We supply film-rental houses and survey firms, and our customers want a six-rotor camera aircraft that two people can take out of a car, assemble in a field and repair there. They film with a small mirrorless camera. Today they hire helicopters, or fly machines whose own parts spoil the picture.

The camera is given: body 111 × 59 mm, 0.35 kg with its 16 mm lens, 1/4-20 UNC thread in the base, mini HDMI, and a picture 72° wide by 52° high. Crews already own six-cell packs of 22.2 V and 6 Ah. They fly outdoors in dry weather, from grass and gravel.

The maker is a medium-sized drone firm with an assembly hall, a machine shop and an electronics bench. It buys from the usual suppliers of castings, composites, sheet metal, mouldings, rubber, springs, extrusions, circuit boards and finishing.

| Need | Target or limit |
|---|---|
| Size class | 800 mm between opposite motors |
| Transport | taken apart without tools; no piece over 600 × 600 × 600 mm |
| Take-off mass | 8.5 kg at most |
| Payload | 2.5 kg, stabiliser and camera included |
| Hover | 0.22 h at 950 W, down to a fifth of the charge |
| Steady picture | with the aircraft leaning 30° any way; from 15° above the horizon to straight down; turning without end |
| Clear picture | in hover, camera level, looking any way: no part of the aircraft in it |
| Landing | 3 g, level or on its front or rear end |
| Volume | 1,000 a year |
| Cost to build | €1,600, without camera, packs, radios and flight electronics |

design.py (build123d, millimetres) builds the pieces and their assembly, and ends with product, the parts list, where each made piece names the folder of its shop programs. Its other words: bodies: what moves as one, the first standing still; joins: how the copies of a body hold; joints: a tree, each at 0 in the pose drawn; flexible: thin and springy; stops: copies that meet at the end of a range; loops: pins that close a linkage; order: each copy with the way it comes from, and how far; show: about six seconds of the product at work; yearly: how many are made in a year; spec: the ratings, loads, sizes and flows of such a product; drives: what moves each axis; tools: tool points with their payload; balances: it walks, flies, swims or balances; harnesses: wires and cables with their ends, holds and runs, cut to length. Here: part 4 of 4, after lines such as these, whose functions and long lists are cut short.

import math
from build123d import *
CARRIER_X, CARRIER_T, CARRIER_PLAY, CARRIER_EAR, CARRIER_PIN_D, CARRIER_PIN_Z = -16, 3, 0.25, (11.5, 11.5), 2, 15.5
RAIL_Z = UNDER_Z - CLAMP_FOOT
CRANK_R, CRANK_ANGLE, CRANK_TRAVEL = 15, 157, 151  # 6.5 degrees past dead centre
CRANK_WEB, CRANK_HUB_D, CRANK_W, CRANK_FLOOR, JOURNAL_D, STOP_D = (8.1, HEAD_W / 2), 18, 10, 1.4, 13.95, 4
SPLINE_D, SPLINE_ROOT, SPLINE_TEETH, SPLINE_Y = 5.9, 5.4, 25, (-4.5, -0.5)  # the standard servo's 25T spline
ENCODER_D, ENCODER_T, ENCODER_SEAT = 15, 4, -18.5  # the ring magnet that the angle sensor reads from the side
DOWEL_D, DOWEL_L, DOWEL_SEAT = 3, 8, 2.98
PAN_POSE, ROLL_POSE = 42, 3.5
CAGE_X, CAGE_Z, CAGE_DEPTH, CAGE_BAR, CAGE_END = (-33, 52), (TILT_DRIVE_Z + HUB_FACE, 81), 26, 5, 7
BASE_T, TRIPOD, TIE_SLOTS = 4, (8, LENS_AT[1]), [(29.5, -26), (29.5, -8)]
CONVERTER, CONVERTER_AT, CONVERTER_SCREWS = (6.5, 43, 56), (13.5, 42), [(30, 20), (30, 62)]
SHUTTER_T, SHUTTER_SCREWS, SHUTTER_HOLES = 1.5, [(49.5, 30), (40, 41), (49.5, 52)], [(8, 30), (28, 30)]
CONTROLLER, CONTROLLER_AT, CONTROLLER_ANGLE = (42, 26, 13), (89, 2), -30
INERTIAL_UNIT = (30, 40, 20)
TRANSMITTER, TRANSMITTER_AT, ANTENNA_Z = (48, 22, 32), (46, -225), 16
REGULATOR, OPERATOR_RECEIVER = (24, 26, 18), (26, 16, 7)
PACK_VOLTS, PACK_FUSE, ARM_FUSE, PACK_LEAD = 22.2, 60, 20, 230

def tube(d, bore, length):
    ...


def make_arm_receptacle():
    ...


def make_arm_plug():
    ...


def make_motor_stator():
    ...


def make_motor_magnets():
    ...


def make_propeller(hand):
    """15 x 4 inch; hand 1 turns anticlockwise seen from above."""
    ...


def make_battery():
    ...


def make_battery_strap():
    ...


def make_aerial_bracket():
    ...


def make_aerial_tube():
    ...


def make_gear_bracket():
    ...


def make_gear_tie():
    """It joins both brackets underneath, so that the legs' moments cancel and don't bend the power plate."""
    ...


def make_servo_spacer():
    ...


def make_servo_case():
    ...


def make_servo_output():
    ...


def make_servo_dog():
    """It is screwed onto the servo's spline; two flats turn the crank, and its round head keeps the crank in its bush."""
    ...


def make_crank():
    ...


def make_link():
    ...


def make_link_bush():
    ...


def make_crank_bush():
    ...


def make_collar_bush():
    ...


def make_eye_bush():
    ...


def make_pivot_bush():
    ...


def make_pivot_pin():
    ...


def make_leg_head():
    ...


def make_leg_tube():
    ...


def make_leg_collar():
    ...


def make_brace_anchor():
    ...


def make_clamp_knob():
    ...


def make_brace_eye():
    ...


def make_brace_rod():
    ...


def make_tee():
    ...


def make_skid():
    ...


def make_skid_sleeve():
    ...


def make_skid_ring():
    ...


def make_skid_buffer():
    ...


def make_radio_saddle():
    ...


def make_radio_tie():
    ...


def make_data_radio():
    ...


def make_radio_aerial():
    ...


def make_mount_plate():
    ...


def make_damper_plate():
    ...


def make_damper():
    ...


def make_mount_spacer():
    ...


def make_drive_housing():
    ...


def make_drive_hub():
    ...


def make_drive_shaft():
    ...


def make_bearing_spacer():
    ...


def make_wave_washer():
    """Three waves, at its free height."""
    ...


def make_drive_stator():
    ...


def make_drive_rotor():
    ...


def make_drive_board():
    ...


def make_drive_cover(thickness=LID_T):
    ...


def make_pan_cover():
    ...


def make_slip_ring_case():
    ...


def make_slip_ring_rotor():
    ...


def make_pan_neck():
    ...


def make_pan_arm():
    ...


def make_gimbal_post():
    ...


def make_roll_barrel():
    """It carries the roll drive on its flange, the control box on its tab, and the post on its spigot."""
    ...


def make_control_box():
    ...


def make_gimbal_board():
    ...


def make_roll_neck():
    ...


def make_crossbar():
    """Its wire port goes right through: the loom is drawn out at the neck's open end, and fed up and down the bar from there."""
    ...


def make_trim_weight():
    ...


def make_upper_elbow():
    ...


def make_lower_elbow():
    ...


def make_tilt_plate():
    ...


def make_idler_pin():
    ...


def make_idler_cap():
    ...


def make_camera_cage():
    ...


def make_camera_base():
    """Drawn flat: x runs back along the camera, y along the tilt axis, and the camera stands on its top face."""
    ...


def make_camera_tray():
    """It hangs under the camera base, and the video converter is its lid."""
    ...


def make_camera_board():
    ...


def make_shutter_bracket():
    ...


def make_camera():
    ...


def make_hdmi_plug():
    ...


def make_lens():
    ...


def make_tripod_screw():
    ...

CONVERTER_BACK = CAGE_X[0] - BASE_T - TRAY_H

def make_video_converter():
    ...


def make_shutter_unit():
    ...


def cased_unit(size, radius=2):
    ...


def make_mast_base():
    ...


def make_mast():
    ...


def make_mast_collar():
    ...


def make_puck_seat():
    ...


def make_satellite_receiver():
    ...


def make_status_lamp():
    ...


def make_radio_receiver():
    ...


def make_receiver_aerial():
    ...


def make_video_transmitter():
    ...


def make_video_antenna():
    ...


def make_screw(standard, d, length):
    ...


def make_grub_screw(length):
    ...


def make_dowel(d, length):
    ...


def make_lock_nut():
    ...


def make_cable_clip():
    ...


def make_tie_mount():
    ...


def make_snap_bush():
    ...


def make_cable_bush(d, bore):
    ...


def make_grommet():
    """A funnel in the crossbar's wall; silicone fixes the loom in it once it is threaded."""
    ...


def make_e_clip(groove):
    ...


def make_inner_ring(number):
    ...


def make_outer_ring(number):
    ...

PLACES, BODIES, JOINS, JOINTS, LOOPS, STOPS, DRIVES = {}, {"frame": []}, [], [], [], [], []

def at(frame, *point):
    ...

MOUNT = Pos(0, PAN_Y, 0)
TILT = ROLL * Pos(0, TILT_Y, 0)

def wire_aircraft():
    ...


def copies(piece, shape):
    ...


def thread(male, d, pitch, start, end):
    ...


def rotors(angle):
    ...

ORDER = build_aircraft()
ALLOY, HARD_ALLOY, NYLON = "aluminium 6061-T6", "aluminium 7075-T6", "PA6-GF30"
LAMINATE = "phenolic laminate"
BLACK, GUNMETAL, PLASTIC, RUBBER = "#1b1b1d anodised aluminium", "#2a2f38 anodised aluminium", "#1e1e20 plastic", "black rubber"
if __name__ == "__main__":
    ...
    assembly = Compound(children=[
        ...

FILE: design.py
        *copies("Aerial bracket", make_aerial_bracket()),  # Aerial bracket
        *copies("Aerial tube", make_aerial_tube()),  # Aerial tube
        *copies("Gear bracket", make_gear_bracket()),  # Gear bracket
        *copies("Gear tie", make_gear_tie()),  # Gear tie
        *copies("Servo spacer", make_servo_spacer()),  # Servo spacer
        *copies("Crank", make_crank()),  # Crank
        *copies("Servo dog", make_servo_dog()),  # Servo dog
        *copies("Crank bush", make_crank_bush()),  # Crank bush
        *copies("Link", make_link()),  # Link
        *copies("Link bush", make_link_bush()),  # Link bush
        *copies("Collar bush", make_collar_bush()),  # Collar bush
        *copies("Eye bush", make_eye_bush()),  # Eye bush
        *copies("Pivot bush", make_pivot_bush()),  # Pivot bush
        *copies("Pivot pin", make_pivot_pin()),  # Pivot pin
        *copies("Leg head", make_leg_head()),  # Leg head
        *copies("Leg tube", make_leg_tube()),  # Leg tube
        *copies("Leg collar", make_leg_collar()),  # Leg collar
        *copies("Brace anchor", make_brace_anchor()),  # Brace anchor
        *copies("Clamp knob", make_clamp_knob()),  # Clamp knob
        *copies("Brace eye", make_brace_eye()),  # Brace eye
        *copies("Brace rod", make_brace_rod()),  # Brace rod
        *copies("Tee", make_tee()),  # Tee
        *copies("Skid", make_skid()),  # Skid
        *copies("Skid sleeve", make_skid_sleeve()),  # Skid sleeve
        *copies("Skid ring", make_skid_ring()),  # Skid ring
        *copies("Skid buffer", make_skid_buffer()),  # Skid buffer
        *copies("Radio saddle", make_radio_saddle()),  # Radio saddle
        *copies("Mount plate", make_mount_plate()),  # Mount plate
        *copies("Damper plate", make_damper_plate()),  # Damper plate
        *copies("Damper", make_damper()),  # Damper
        *copies("Mount spacer", make_mount_spacer()),  # Mount spacer
        *copies("Drive housing", make_drive_housing()),  # Drive housing
        *copies("Drive hub", make_drive_hub()),  # Drive hub
        *copies("Drive shaft", make_drive_shaft()),  # Drive shaft
        *copies("Bearing spacer", make_bearing_spacer()),  # Bearing spacer
        *copies("Drive board", make_drive_board()),  # Drive board
        *copies("Drive cover", make_drive_cover()),  # Drive cover
        *copies("Pan cover", make_pan_cover()),  # Pan cover
        *copies("Pan neck", make_pan_neck()),  # Pan neck
        *copies("Pan arm", make_pan_arm()),  # Pan arm
        *copies("Gimbal post", make_gimbal_post()),  # Gimbal post
        *copies("Roll barrel", make_roll_barrel()),  # Roll barrel
        *copies("Control box", make_control_box()),  # Control box
        *copies("Gimbal board", make_gimbal_board()),  # Gimbal board
        *copies("Roll neck", make_roll_neck()),  # Roll neck
        *copies("Crossbar", make_crossbar()),  # Crossbar
        *copies("Trim weight", make_trim_weight()),  # Trim weight
        *copies("Upper elbow", make_upper_elbow()),  # Upper elbow
        *copies("Lower elbow", make_lower_elbow()),  # Lower elbow
        *copies("Tilt plate", make_tilt_plate()),  # Tilt plate
        *copies("Idler pin", make_idler_pin()),  # Idler pin
        *copies("Idler cap", make_idler_cap()),  # Idler cap
        *copies("Camera cage", make_camera_cage()),  # Camera cage
        *copies("Camera base", make_camera_base()),  # Camera base
        *copies("Camera tray", make_camera_tray()),  # Camera tray
        *copies("Camera board", make_camera_board()),  # Camera board
        *copies("Shutter bracket", make_shutter_bracket()),  # Shutter bracket
        *copies("Mast base", make_mast_base()),  # Mast base
        *copies("Mast", make_mast()),  # Mast
        *copies("Mast collar", make_mast_collar()),  # Mast collar
        *copies("Puck seat", make_puck_seat()),  # Puck seat
        *copies("Arm receptacle", make_arm_receptacle()),  # Arm receptacle
        *copies("Arm plug", make_arm_plug()),  # Arm plug
        *copies("Motor stator", make_motor_stator()),  # Motor stator
        *copies("Motor magnets", make_motor_magnets()),  # Motor magnets
        *copies("Motor shim", tube(5.6, 4, 0.2)),  # Motor shim
        *copies("Propeller CCW", make_propeller(1)),  # Propeller CCW
        *copies("Propeller CW", make_propeller(-1)),  # Propeller CW
        *copies("Battery", make_battery()),  # Battery
        *copies("Battery strap", make_battery_strap()),  # Battery strap
        *copies("Servo case", make_servo_case()),  # Servo case
        *copies("Servo output", make_servo_output()),  # Servo output
        *copies("Data radio", make_data_radio()),  # Data radio
        *copies("Radio aerial", make_radio_aerial()),  # Radio aerial
        *copies("Radio tie", make_radio_tie()),  # Radio tie
        *copies("Drive stator", make_drive_stator()),  # Drive stator
        *copies("Drive rotor", make_drive_rotor()),  # Drive rotor
        *copies("Drive shim", tube(10.5, 8, 1)),  # Drive shim
        *copies("Wave washer", make_wave_washer()),  # Wave washer
        *copies("Encoder magnet", tube(ENCODER_D, 8, ENCODER_T)),  # Encoder magnet
        *copies("Slip ring case", make_slip_ring_case()),  # Slip ring case
        *copies("Slip ring rotor", make_slip_ring_rotor()),  # Slip ring rotor
        *copies("Camera", make_camera()),  # Camera
        *copies("Lens", make_lens()),  # Lens
        *copies("Tripod screw", make_tripod_screw()),  # Tripod screw
        *copies("Video converter", make_video_converter()),  # Video converter
        *copies("HDMI plug", make_hdmi_plug()),  # HDMI plug
        *copies("Shutter unit", make_shutter_unit()),  # Shutter unit
        *copies("Camera sensor", cased_unit((19, 20, 6))),  # Camera sensor
        *copies("Flight controller", cased_unit(CONTROLLER)),  # Flight controller
        *copies("Inertial unit", cased_unit(INERTIAL_UNIT)),  # Inertial unit
        *copies("Satellite receiver", make_satellite_receiver()),  # Satellite receiver
        *copies("Status lamp", make_status_lamp()),  # Status lamp
        *copies("Radio receiver", make_radio_receiver()),  # Radio receiver
        *copies("Receiver aerial", make_receiver_aerial()),  # Receiver aerial
        *copies("Video transmitter", make_video_transmitter()),  # Video transmitter
        *copies("Video antenna", make_video_antenna()),  # Video antenna
        *copies("Gimbal receiver", cased_unit(OPERATOR_RECEIVER)),  # Gimbal receiver
        *copies("Cable clip", make_cable_clip()),  # Cable clip
        *copies("Tie mount", make_tie_mount()),  # Tie mount
        *copies("Grommet", make_grommet()),  # Grommet
        *copies("Snap bush", make_snap_bush()),  # Snap bush
        *copies("Cable bush", make_cable_bush(5, 4)),  # Cable bush
        *copies("Tube bush", make_cable_bush(18, 15)),  # Tube bush
        *copies("Keeper washer", tube(9, 3.2, 0.8)),  # Keeper washer
        *copies("Video regulator", cased_unit(REGULATOR)),  # Video regulator
        *copies("Motor bearing outer", make_outer_ring(684)),  # Motor bearing outer
        *copies("Motor bearing inner", make_inner_ring(684)),  # Motor bearing inner
        *copies("Drive bearing outer", make_outer_ring(688)),  # Drive bearing outer
        *copies("Drive bearing inner", make_inner_ring(688)),  # Drive bearing inner
        *copies("Motor clip", make_e_clip(3.2)),  # Motor clip
        *copies("Pivot clip", make_e_clip(4)),  # Pivot clip
        *copies("Stop pin", tube(STOP_D, 0, 16)),  # Stop pin
        *copies("Carrier pin", make_dowel(CARRIER_PIN_D, 14)),  # Carrier pin
        *copies("Dowel", make_dowel(DOWEL_D, DOWEL_L)),  # Dowel
        *copies("Lock nut M3", make_lock_nut()),  # Lock nut M3
        *copies("Button screw M2.5x6", make_screw("ISO7380", 2.5, 6)),  # Button screw M2.5x6
        *copies("Button screw M3x12", make_screw("ISO7380", 3, 12)),  # Button screw M3x12
        *copies("Button screw M3x16", make_screw("ISO7380", 3, 16)),  # Button screw M3x16
        *copies("Button screw M3x35", make_screw("ISO7380", 3, 35)),  # Button screw M3x35
        *copies("Button screw M3x8", make_screw("ISO7380", 3, 8)),  # Button screw M3x8
        *copies("Cap screw M2.5x8", make_screw("ISO4762", 2.5, 8)),  # Cap screw M2.5x8
        *copies("Cap screw M2x4", make_screw("ISO4762", 2, 4)),  # Cap screw M2x4
        *copies("Cap screw M2x6", make_screw("ISO4762", 2, 6)),  # Cap screw M2x6
        *copies("Cap screw M3x10", make_screw("ISO4762", 3, 10)),  # Cap screw M3x10
        *copies("Cap screw M3x12", make_screw("ISO4762", 3, 12)),  # Cap screw M3x12
        *copies("Cap screw M3x16", make_screw("ISO4762", 3, 16)),  # Cap screw M3x16
        *copies("Cap screw M3x20", make_screw("ISO4762", 3, 20)),  # Cap screw M3x20
        *copies("Cap screw M3x25", make_screw("ISO4762", 3, 25)),  # Cap screw M3x25
        *copies("Cap screw M3x30", make_screw("ISO4762", 3, 30)),  # Cap screw M3x30
        *copies("Cap screw M3x35", make_screw("ISO4762", 3, 35)),  # Cap screw M3x35
        *copies("Cap screw M4x10", make_screw("ISO4762", 4, 10)),  # Cap screw M4x10
        *copies("Grub screw M3x4", make_grub_screw(4)),  # Grub screw M3x4
        *copies("Grub screw M3x6", make_grub_screw(6)),  # Grub screw M3x6
        *copies("Tapping screw 2.2x6.5", make_screw("TAPPING", 2.2, 6.5)),  # Tapping screw 2.2x6.5
        *copies("Tapping screw 2.2x9.5", make_screw("TAPPING", 2.2, 9.5)),  # Tapping screw 2.2x9.5
        *copies("Tapping screw 2.9x9.5", make_screw("TAPPING", 2.9, 9.5)),  # Tapping screw 2.9x9.5
    ])

product = {
    "name": "Six-rotor camera aircraft",
    "yearly": 1000,
    "pieces": {
        "Power plate": {"folder": "power_plate", "material": "FR4", "finish": PLASTIC},
        "Top plate": {"folder": "top_plate", "material": LAMINATE, "finish": PLASTIC},
        "Arm socket": {"folder": "arm_socket", "material": NYLON, "finish": PLASTIC},
        "Arm latch": {"folder": "arm_latch", "material": "stainless spring steel 301", "finish": "stainless steel", "flexible": True},
        "Arm": {"folder": "arm", "material": NYLON, "finish": PLASTIC},
        "Plug carrier": {"folder": "plug_carrier", "material": NYLON, "finish": PLASTIC},
        "Motor plate": {"folder": "motor_plate", "material": "aluminium 5052-H32", "finish": "aluminium"},
        "Channel cover": {"folder": "channel_cover", "material": "PC", "finish": "#33322f plastic"},
        "Pod cover": {"folder": "pod_cover", "material": "aluminium 5052-H32", "finish": "#55534e anodised aluminium"},
        "Lamp lens": {"folder": "lamp_lens", "material": "PC", "finish": "clear"},
        "Speed controller": {"folder": "speed_controller", "material": "FR4", "finish": PLASTIC},
        "Thermal pad": {"folder": "thermal_pad", "material": "silicone", "finish": "grey rubber"},
        "Motor base": {"folder": "motor_base", "material": ALLOY, "finish": GUNMETAL},
        "Motor bell": {"folder": "motor_bell", "material": ALLOY, "finish": GUNMETAL},
        "Flux ring": {"folder": "flux_ring", "material": "mild steel S235", "finish": "#2a2f38 paint"},
        "Motor shaft": {"folder": "motor_shaft", "material": "hardened shaft steel", "finish": "steel"},
        "Propeller plate": {"folder": "propeller_plate", "material": "aluminium 5052-H32", "finish": BLACK},
        "Rail": {"folder": "rail", "material": ALLOY, "finish": BLACK},
        "Rail clamp": {"folder": "rail_clamp", "material": ALLOY, "finish": BLACK},
        "Battery tray": {"folder": "battery_tray", "material": LAMINATE, "finish": PLASTIC},
        "Battery pad": {"folder": "battery_pad", "material": "foam", "finish": "black foam"},
        "Video shelf": {"folder": "video_shelf", "material": LAMINATE, "finish": PLASTIC},
        "Cross block": {"folder": "cross_block", "material": ALLOY, "finish": BLACK},
        "Outrigger": {"folder": "outrigger", "material": ALLOY, "finish": BLACK},
        "Aerial bracket": {"folder": "aerial_bracket", "material": ALLOY, "finish": BLACK},
        "Aerial tube": {"folder": "aerial_tube", "material": "ABS", "finish": PLASTIC},
        "Gear bracket": {"folder": "gear_bracket", "material": ALLOY, "finish": BLACK},
        "Gear tie": {"folder": "gear_tie", "material": ALLOY, "finish": BLACK},
        "Servo spacer": {"folder": "servo_spacer", "material": ALLOY, "finish": BLACK},
        "Crank": {"folder": "crank", "material": HARD_ALLOY, "finish": BLACK},
        "Servo dog": {"folder": "servo_dog", "material": HARD_ALLOY, "finish": "aluminium"},
        "Crank bush": {"folder": "crank_bush", "material": "phosphor bronze", "finish": "bronze"},
        "Link": {"folder": "link", "material": ALLOY, "finish": BLACK},
        "Link bush": {"folder": "link_bush", "material": "brass C360", "finish": "brass"},
        "Collar bush": {"folder": "collar_bush", "material": "brass C360", "finish": "brass"},
        "Eye bush": {"folder": "eye_bush", "material": "brass C360", "finish": "brass"},
        "Pivot bush": {"folder": "pivot_bush", "material": "phosphor bronze", "finish": "bronze"},
        "Pivot pin": {"folder": "pivot_pin", "material": "stainless steel 303", "finish": "stainless steel"},
        "Leg head": {"folder": "leg_head", "material": ALLOY, "finish": BLACK},
        "Leg tube": {"folder": "leg_tube", "material": ALLOY, "finish": BLACK},
        "Leg collar": {"folder": "leg_collar", "material": ALLOY, "finish": GUNMETAL},
        "Brace anchor": {"folder": "brace_anchor", "material": ALLOY, "finish": BLACK},
        "Clamp knob": {"folder": "clamp_knob", "material": ALLOY, "finish": GUNMETAL},
        "Brace eye": {"folder": "brace_eye", "material": "aluminium A380", "finish": "aluminium"},
        "Brace rod": {"folder": "brace_rod", "material": "stainless steel 304", "finish": "blackened steel"},
        "Tee": {"folder": "tee", "material": NYLON, "finish": PLASTIC},
        "Skid": {"folder": "skid", "material": HARD_ALLOY, "finish": GUNMETAL},
        "Skid sleeve": {"folder": "skid_sleeve", "material": ALLOY, "finish": GUNMETAL},
        "Skid ring": {"folder": "skid_ring", "material": "rubber EPDM", "finish": RUBBER},
        "Skid buffer": {"folder": "skid_buffer", "material": "rubber EPDM", "finish": "#3a3836 rubber"},
        "Radio saddle": {"folder": "radio_saddle", "material": "foam", "finish": "black foam"},
        "Mount plate": {"folder": "mount_plate", "material": ALLOY, "finish": BLACK},
        "Damper plate": {"folder": "damper_plate", "material": ALLOY, "finish": BLACK},
        "Damper": {"folder": "damper", "material": "silicone", "finish": RUBBER},
        "Mount spacer": {"folder": "mount_spacer", "material": "brass C360", "finish": "brass"},
        "Drive housing": {"folder": "drive_housing", "material": ALLOY, "finish": BLACK},
        "Drive hub": {"folder": "drive_hub", "material": ALLOY, "finish": "#77787c anodised aluminium"},
        "Drive shaft": {"folder": "drive_shaft", "material": "stainless steel 303", "finish": "stainless steel"},
        "Bearing spacer": {"folder": "bearing_spacer", "material": HARD_ALLOY, "finish": "aluminium"},
        "Drive board": {"folder": "drive_board", "material": "FR4", "finish": "green plastic"},
        "Drive cover": {"folder": "drive_cover", "material": "aluminium 5052-H32", "finish": BLACK},
        "Pan cover": {"folder": "pan_cover", "material": ALLOY, "finish": BLACK},
        "Pan neck": {"folder": "pan_neck", "material": ALLOY, "finish": GUNMETAL},
        "Pan arm": {"folder": "pan_arm", "material": ALLOY, "finish": BLACK},
        "Gimbal post": {"folder": "gimbal_post", "material": ALLOY, "finish": GUNMETAL},
        "Roll barrel": {"folder": "roll_barrel", "material": ALLOY, "finish": BLACK},
        "Control box": {"folder": "control_box", "material": "PC-ABS", "finish": PLASTIC},
        "Gimbal board": {"folder": "gimbal_board", "material": "FR4", "finish": "green plastic"},
        "Roll neck": {"folder": "roll_neck", "material": ALLOY, "finish": GUNMETAL},
        "Crossbar": {"folder": "crossbar", "material": ALLOY, "finish": BLACK},
        "Trim weight": {"folder": "trim_weight", "material": "brass C360", "finish": "brass"},
        "Upper elbow": {"folder": "upper_elbow", "material": ALLOY, "finish": BLACK},
        "Lower elbow": {"folder": "lower_elbow", "material": ALLOY, "finish": BLACK},
        "Tilt plate": {"folder": "tilt_plate", "material": ALLOY, "finish": BLACK},
        "Idler pin": {"folder": "idler_pin", "material": "stainless steel 303", "finish": "stainless steel"},
        "Idler cap": {"folder": "idler_cap", "material": "acetal (POM)", "finish": PLASTIC},
        "Camera cage": {"folder": "camera_cage", "material": ALLOY, "finish": "#4a4a4d anodised aluminium"},
        "Camera base": {"folder": "camera_base", "material": ALLOY, "finish": BLACK},
        "Camera tray": {"folder": "camera_tray", "material": "PC-ABS", "finish": PLASTIC},
        "Camera board": {"folder": "camera_board", "material": "FR4", "finish": "green plastic"},
        "Shutter bracket": {"folder": "shutter_bracket", "material": ALLOY, "finish": GUNMETAL},
        "Mast base": {"folder": "mast_base", "material": ALLOY, "finish": "aluminium"},
        "Mast": {"folder": "mast", "material": HARD_ALLOY, "finish": BLACK},
        "Mast collar": {"folder": "mast_collar", "material": ALLOY, "finish": "#6fb4e6 anodised aluminium"},
        "Puck seat": {"folder": "puck_seat", "material": "PC-ABS", "finish": PLASTIC},
        "Arm receptacle": {"bought": "XT30PW (2+2) board receptacle, 15 A, 30 A peak", "finish": PLASTIC, "grams": 3},
        "Arm plug": {"bought": "XT30 (2+2) plug, 15 A, 30 A peak", "finish": PLASTIC, "grams": 2},
        "Motor stator": {"bought": "frameless outrunner motor 4114, 24 slots, 22 poles, 320 rpm/V, 22.2 V 360 W", "finish": "copper", "grams": 68},
        "Motor magnets": {"bought": "frameless outrunner motor 4114, 24 slots, 22 poles, 320 rpm/V, 22.2 V 360 W", "finish": "nickel", "grams": 18},
        "Motor shim": {"bought": "shim washer 4 x 5.6 x 0.2", "finish": "steel", "grams": 0.02},
        "Propeller CCW": {"bought": "carbon propeller 15 x 4 in, anticlockwise", "finish": "#2b2926 plastic", "grams": 15},
        "Propeller CW": {"bought": "carbon propeller 15 x 4 in, clockwise", "finish": "#2b2926 plastic", "grams": 15},
        "Battery": {"bought": "lithium polymer pack 6S 22.2 V 6 Ah 25C with balance lead", "finish": "#352a78 plastic", "grams": 800},
        "Battery strap": {"bought": "hook-and-loop webbing strap 20 mm", "finish": "#aab2cf plastic", "grams": 6, "material": "fabric"},
        "Servo case": {"bought": "standard servo, 25T spline, metal gears 300:1, 7.4 V, 2 N m", "finish": PLASTIC, "grams": 58},
        "Servo output": {"bought": "standard servo, 25T spline, metal gears 300:1, 7.4 V, 2 N m", "finish": "steel", "grams": 1.5, "threads": [thread(False, 3, 0.5, (0, SPLINE_Y[1], 0), (0, SPLINE_Y[1] - 7, 0))]},
        "Data radio": {"bought": "telemetry radio 900 MHz 5 V 1 W", "finish": PLASTIC, "grams": 32},
        "Radio aerial": {"bought": "telemetry radio 900 MHz 5 V 1 W", "finish": RUBBER, "grams": 9},
        "Radio tie": {"bought": "nylon cable tie 3.6 mm", "finish": PLASTIC, "grams": 1, "material": "PA6", "flexible": True},
        "Drive stator": {"bought": "frameless gimbal motor 3508, 24 slots, 22 poles, 24 V 1.5 A", "finish": "copper", "grams": 43},
        "Drive rotor": {"bought": "frameless gimbal motor 3508, 24 slots, 22 poles, 24 V 1.5 A", "finish": "steel", "grams": 25},
        "Drive shim": {"bought": "shim ring 8 x 10.5 x 1", "finish": "steel", "grams": 0.3},
        "Wave washer": {"bought": "wave spring washer 13 x 15.8 x 0.2, 20 N at 1 mm", "finish": "steel", "grams": 0.1, "material": "spring steel", "flexible": True},
        "Encoder magnet": {"bought": "diametral ring magnet N42SH 15 x 8 x 4", "finish": "nickel", "grams": 3.8},
        "Slip ring case": {"bought": "flanged capsule slip ring 12.5 mm, 12 ways, 2 A", "finish": PLASTIC, "grams": 6},
        "Slip ring rotor": {"bought": "flanged capsule slip ring 12.5 mm, 12 ways, 2 A", "finish": PLASTIC, "grams": 2},
        "Camera": {"bought": "mirrorless camera with 16 mm pancake lens", "finish": PLASTIC, "grams": 270, "threads": [thread(False, 6.35, 1.27, (CAGE_X[0], *TRIPOD), (CAGE_X[0] + 6, *TRIPOD))]},
        "Lens": {"bought": "mirrorless camera with 16 mm pancake lens", "finish": "#66676b anodised aluminium", "grams": 67},
        "Tripod screw": {"bought": "tripod thumb screw 1/4-20 UNC", "finish": "stainless steel", "grams": 8, "threads": [thread(True, 6.35, 1.27, (0, 0, 0), (0, 0, -9))]},
        "Video converter": {"bought": "HDMI to analogue video converter, 5 V 2 W", "finish": PLASTIC, "grams": 22, "threads": [thread(False, 3, 0.5, (CONVERTER_BACK, *p), (CONVERTER_BACK - CONVERTER[0], *p)) for p in CONVERTER_SCREWS]},
        "HDMI plug": {"bought": "angled mini HDMI plug", "finish": "grey plastic", "grams": 4},
        "Shutter unit": {"bought": "infrared shutter release 5 V 0.2 W", "finish": "#38383a plastic", "grams": 11, "threads": [thread(False, 2.5, 0.45, (*p, SHUTTER_T), (*p, SHUTTER_T + 6)) for p in SHUTTER_HOLES]},
        "Camera sensor": {"bought": "cased six-axis inertial sensor, SPI, 5 V 0.1 W", "finish": "grey plastic", "grams": 4},
        "Flight controller": {"bought": "multirotor flight controller 5 V 2 W", "finish": "#d8434e plastic", "grams": 30},
        "Inertial unit": {"bought": "damped inertial unit with barometer, CAN, 5 V 1 W", "finish": "grey plastic", "grams": 45},
        "Satellite receiver": {"bought": "GPS receiver with compass, CAN, 5 V 0.5 W", "finish": "#ecebe6 plastic", "grams": 24},
        "Status lamp": {"bought": "status lamp unit, CAN, 5 V 1 W", "finish": "#3c3e44 plastic", "grams": 13},

        "Radio receiver": {"bought": "2.4 GHz control receiver, serial bus, 5 V 0.3 W", "finish": PLASTIC, "grams": 12},
        "Receiver aerial": {"bought": "2.4 GHz aerial on an adhesive foot", "finish": PLASTIC, "grams": 2},
        "Video transmitter": {"bought": "5.8 GHz video transmitter 12 V 6 W", "finish": PLASTIC, "grams": 45, "threads": [thread(True, 6.35, 0.706, (-TRANSMITTER[0] / 2, 0, ANTENNA_Z), (-TRANSMITTER[0] / 2 - 6, 0, ANTENNA_Z))]},
        "Video antenna": {"bought": "5.8 GHz capped cloverleaf antenna, SMA", "finish": "white plastic", "grams": 14, "threads": [thread(False, 6.35, 0.706, (0, 0, 0), (0, 0, 6))]},
        "Gimbal receiver": {"bought": "2.4 GHz receiver for the camera operator, CAN, 26 V 0.3 W", "finish": PLASTIC, "grams": 6},
        "Cable clip": {"bought": "nylon P-clip 3 mm", "finish": PLASTIC, "grams": 0.2, "material": "PA6"},
        "Tie mount": {"bought": "adhesive cable tie mount 9.5 x 9.5", "material": "PA6", "finish": PLASTIC, "grams": 0.3},
        "Grommet": {"bought": "rubber plug grommet 10 x 5", "finish": RUBBER, "grams": 0.3, "material": "rubber EPDM"},
        "Snap bush": {"bought": "nylon cable bush for a 7 mm hole", "finish": PLASTIC, "grams": 0.1, "material": "PA6", "flexible": True},
        "Cable bush": {"bought": "ribbed nylon cable bush 5 x 4", "finish": PLASTIC, "grams": 0.05, "material": "PA6"},
        "Tube bush": {"bought": "ribbed nylon cable bush 18 x 15", "finish": PLASTIC, "grams": 0.3, "material": "PA6"},
        "Keeper washer": {"bought": "large washer 3.2 x 9 x 0.8", "finish": "blackened steel", "grams": 0.35},
        "Video regulator": {"bought": "filtered step-down regulator 26 V to 12 V 1 A", "finish": PLASTIC, "grams": 16},
        "Motor bearing outer": {"bought": "BEARING 684"},
        "Motor bearing inner": {"bought": "BEARING 684"},
        "Drive bearing outer": {"bought": "BEARING 688"},
        "Drive bearing inner": {"bought": "BEARING 688"},
        "Motor clip": {"bought": "DIN6799 3.2"},
        "Pivot clip": {"bought": "DIN6799 4"},
        "Stop pin": {"bought": "ISO2338 4x16"},
        "Carrier pin": {"bought": "ISO2338 2x14"},
        "Dowel": {"bought": "ISO2338 3x8", "finish": "blackened steel"},
        "Lock nut M3": {"bought": "ISO10511 M3"},
        "Button screw M2.5x6": {"bought": "ISO7380 M2.5x6"},
        "Button screw M3x12": {"bought": "ISO7380 M3x12"},
        "Button screw M3x16": {"bought": "ISO7380 M3x16"},
        "Button screw M3x35": {"bought": "ISO7380 M3x35"},
        "Button screw M3x8": {"bought": "ISO7380 M3x8"},
        "Cap screw M2.5x8": {"bought": "ISO4762 M2.5x8", "finish": "blackened steel"},
        "Cap screw M2x4": {"bought": "ISO4762 M2x4", "finish": "blackened steel"},
        "Cap screw M2x6": {"bought": "ISO4762 M2x6", "finish": "blackened steel"},
        "Cap screw M3x10": {"bought": "ISO4762 M3x10", "finish": "blackened steel"},
        "Cap screw M3x12": {"bought": "ISO4762 M3x12", "finish": "blackened steel"},
        "Cap screw M3x16": {"bought": "ISO4762 M3x16", "finish": "blackened steel"},
        "Cap screw M3x20": {"bought": "ISO4762 M3x20", "finish": "blackened steel"},
        "Cap screw M3x25": {"bought": "ISO4762 M3x25", "finish": "blackened steel"},
        "Cap screw M3x30": {"bought": "ISO4762 M3x30", "finish": "blackened steel"},
        "Cap screw M3x35": {"bought": "ISO4762 M3x35", "finish": "blackened steel"},
        "Cap screw M4x10": {"bought": "ISO4762 M4x10", "finish": "blackened steel"},
        "Grub screw M3x4": {"bought": "ISO4026 M3x4"},
        "Grub screw M3x6": {"bought": "ISO4026 M3x6"},
        "Tapping screw 2.2x6.5": {"bought": "TAPPING 2.2x6.5", "finish": "blackened steel"},
        "Tapping screw 2.2x9.5": {"bought": "TAPPING 2.2x9.5"},
        "Tapping screw 2.9x9.5": {"bought": "TAPPING 2.9x9.5", "finish": "blackened steel"},
    },
    "bodies": BODIES,
    "joins": JOINS,
    "joints": JOINTS,
    "loops": LOOPS,
    "stops": STOPS,
    "drives": DRIVES,
    "tools": [
        {"on": "Camera base-1", "at": at(TILT), "payload_kg": 0.35},
        {"on": "Rail-1", "at": at(MOUNT, 0, 0, RAIL_Z), "payload_kg": 2.5},  # on both rails, and gimbal and camera are part of it
    ],
    "balances": True,
    "order": ORDER,
    "harnesses": wire_aircraft(),
    "show": [
        {"move": {**rotors(720), "roll": 90 - ROLL_POSE, "pan": -PAN_POSE}, "seconds": 1.5},
        {"move": {**rotors(1800), "right crank": CRANK_TRAVEL, "left crank": CRANK_TRAVEL}, "seconds": 1.5, "steady": True},
        {"move": {**rotors(2880), "pan": 140, "tilt": -90}, "seconds": 1.5, "steady": True},
        {"move": {**rotors(3960), "pan": -PAN_POSE, "tilt": 0, "right crank": 0, "left crank": 0}, "seconds": 1.5, "steady": True},
    ],
    "spec": {"grams": 7500, "volts": PACK_VOLTS, "watts": 1150, "run_hours": 0.18},  # grams: an estimate; watts and hours: in hover, to a fifth of the charge
}
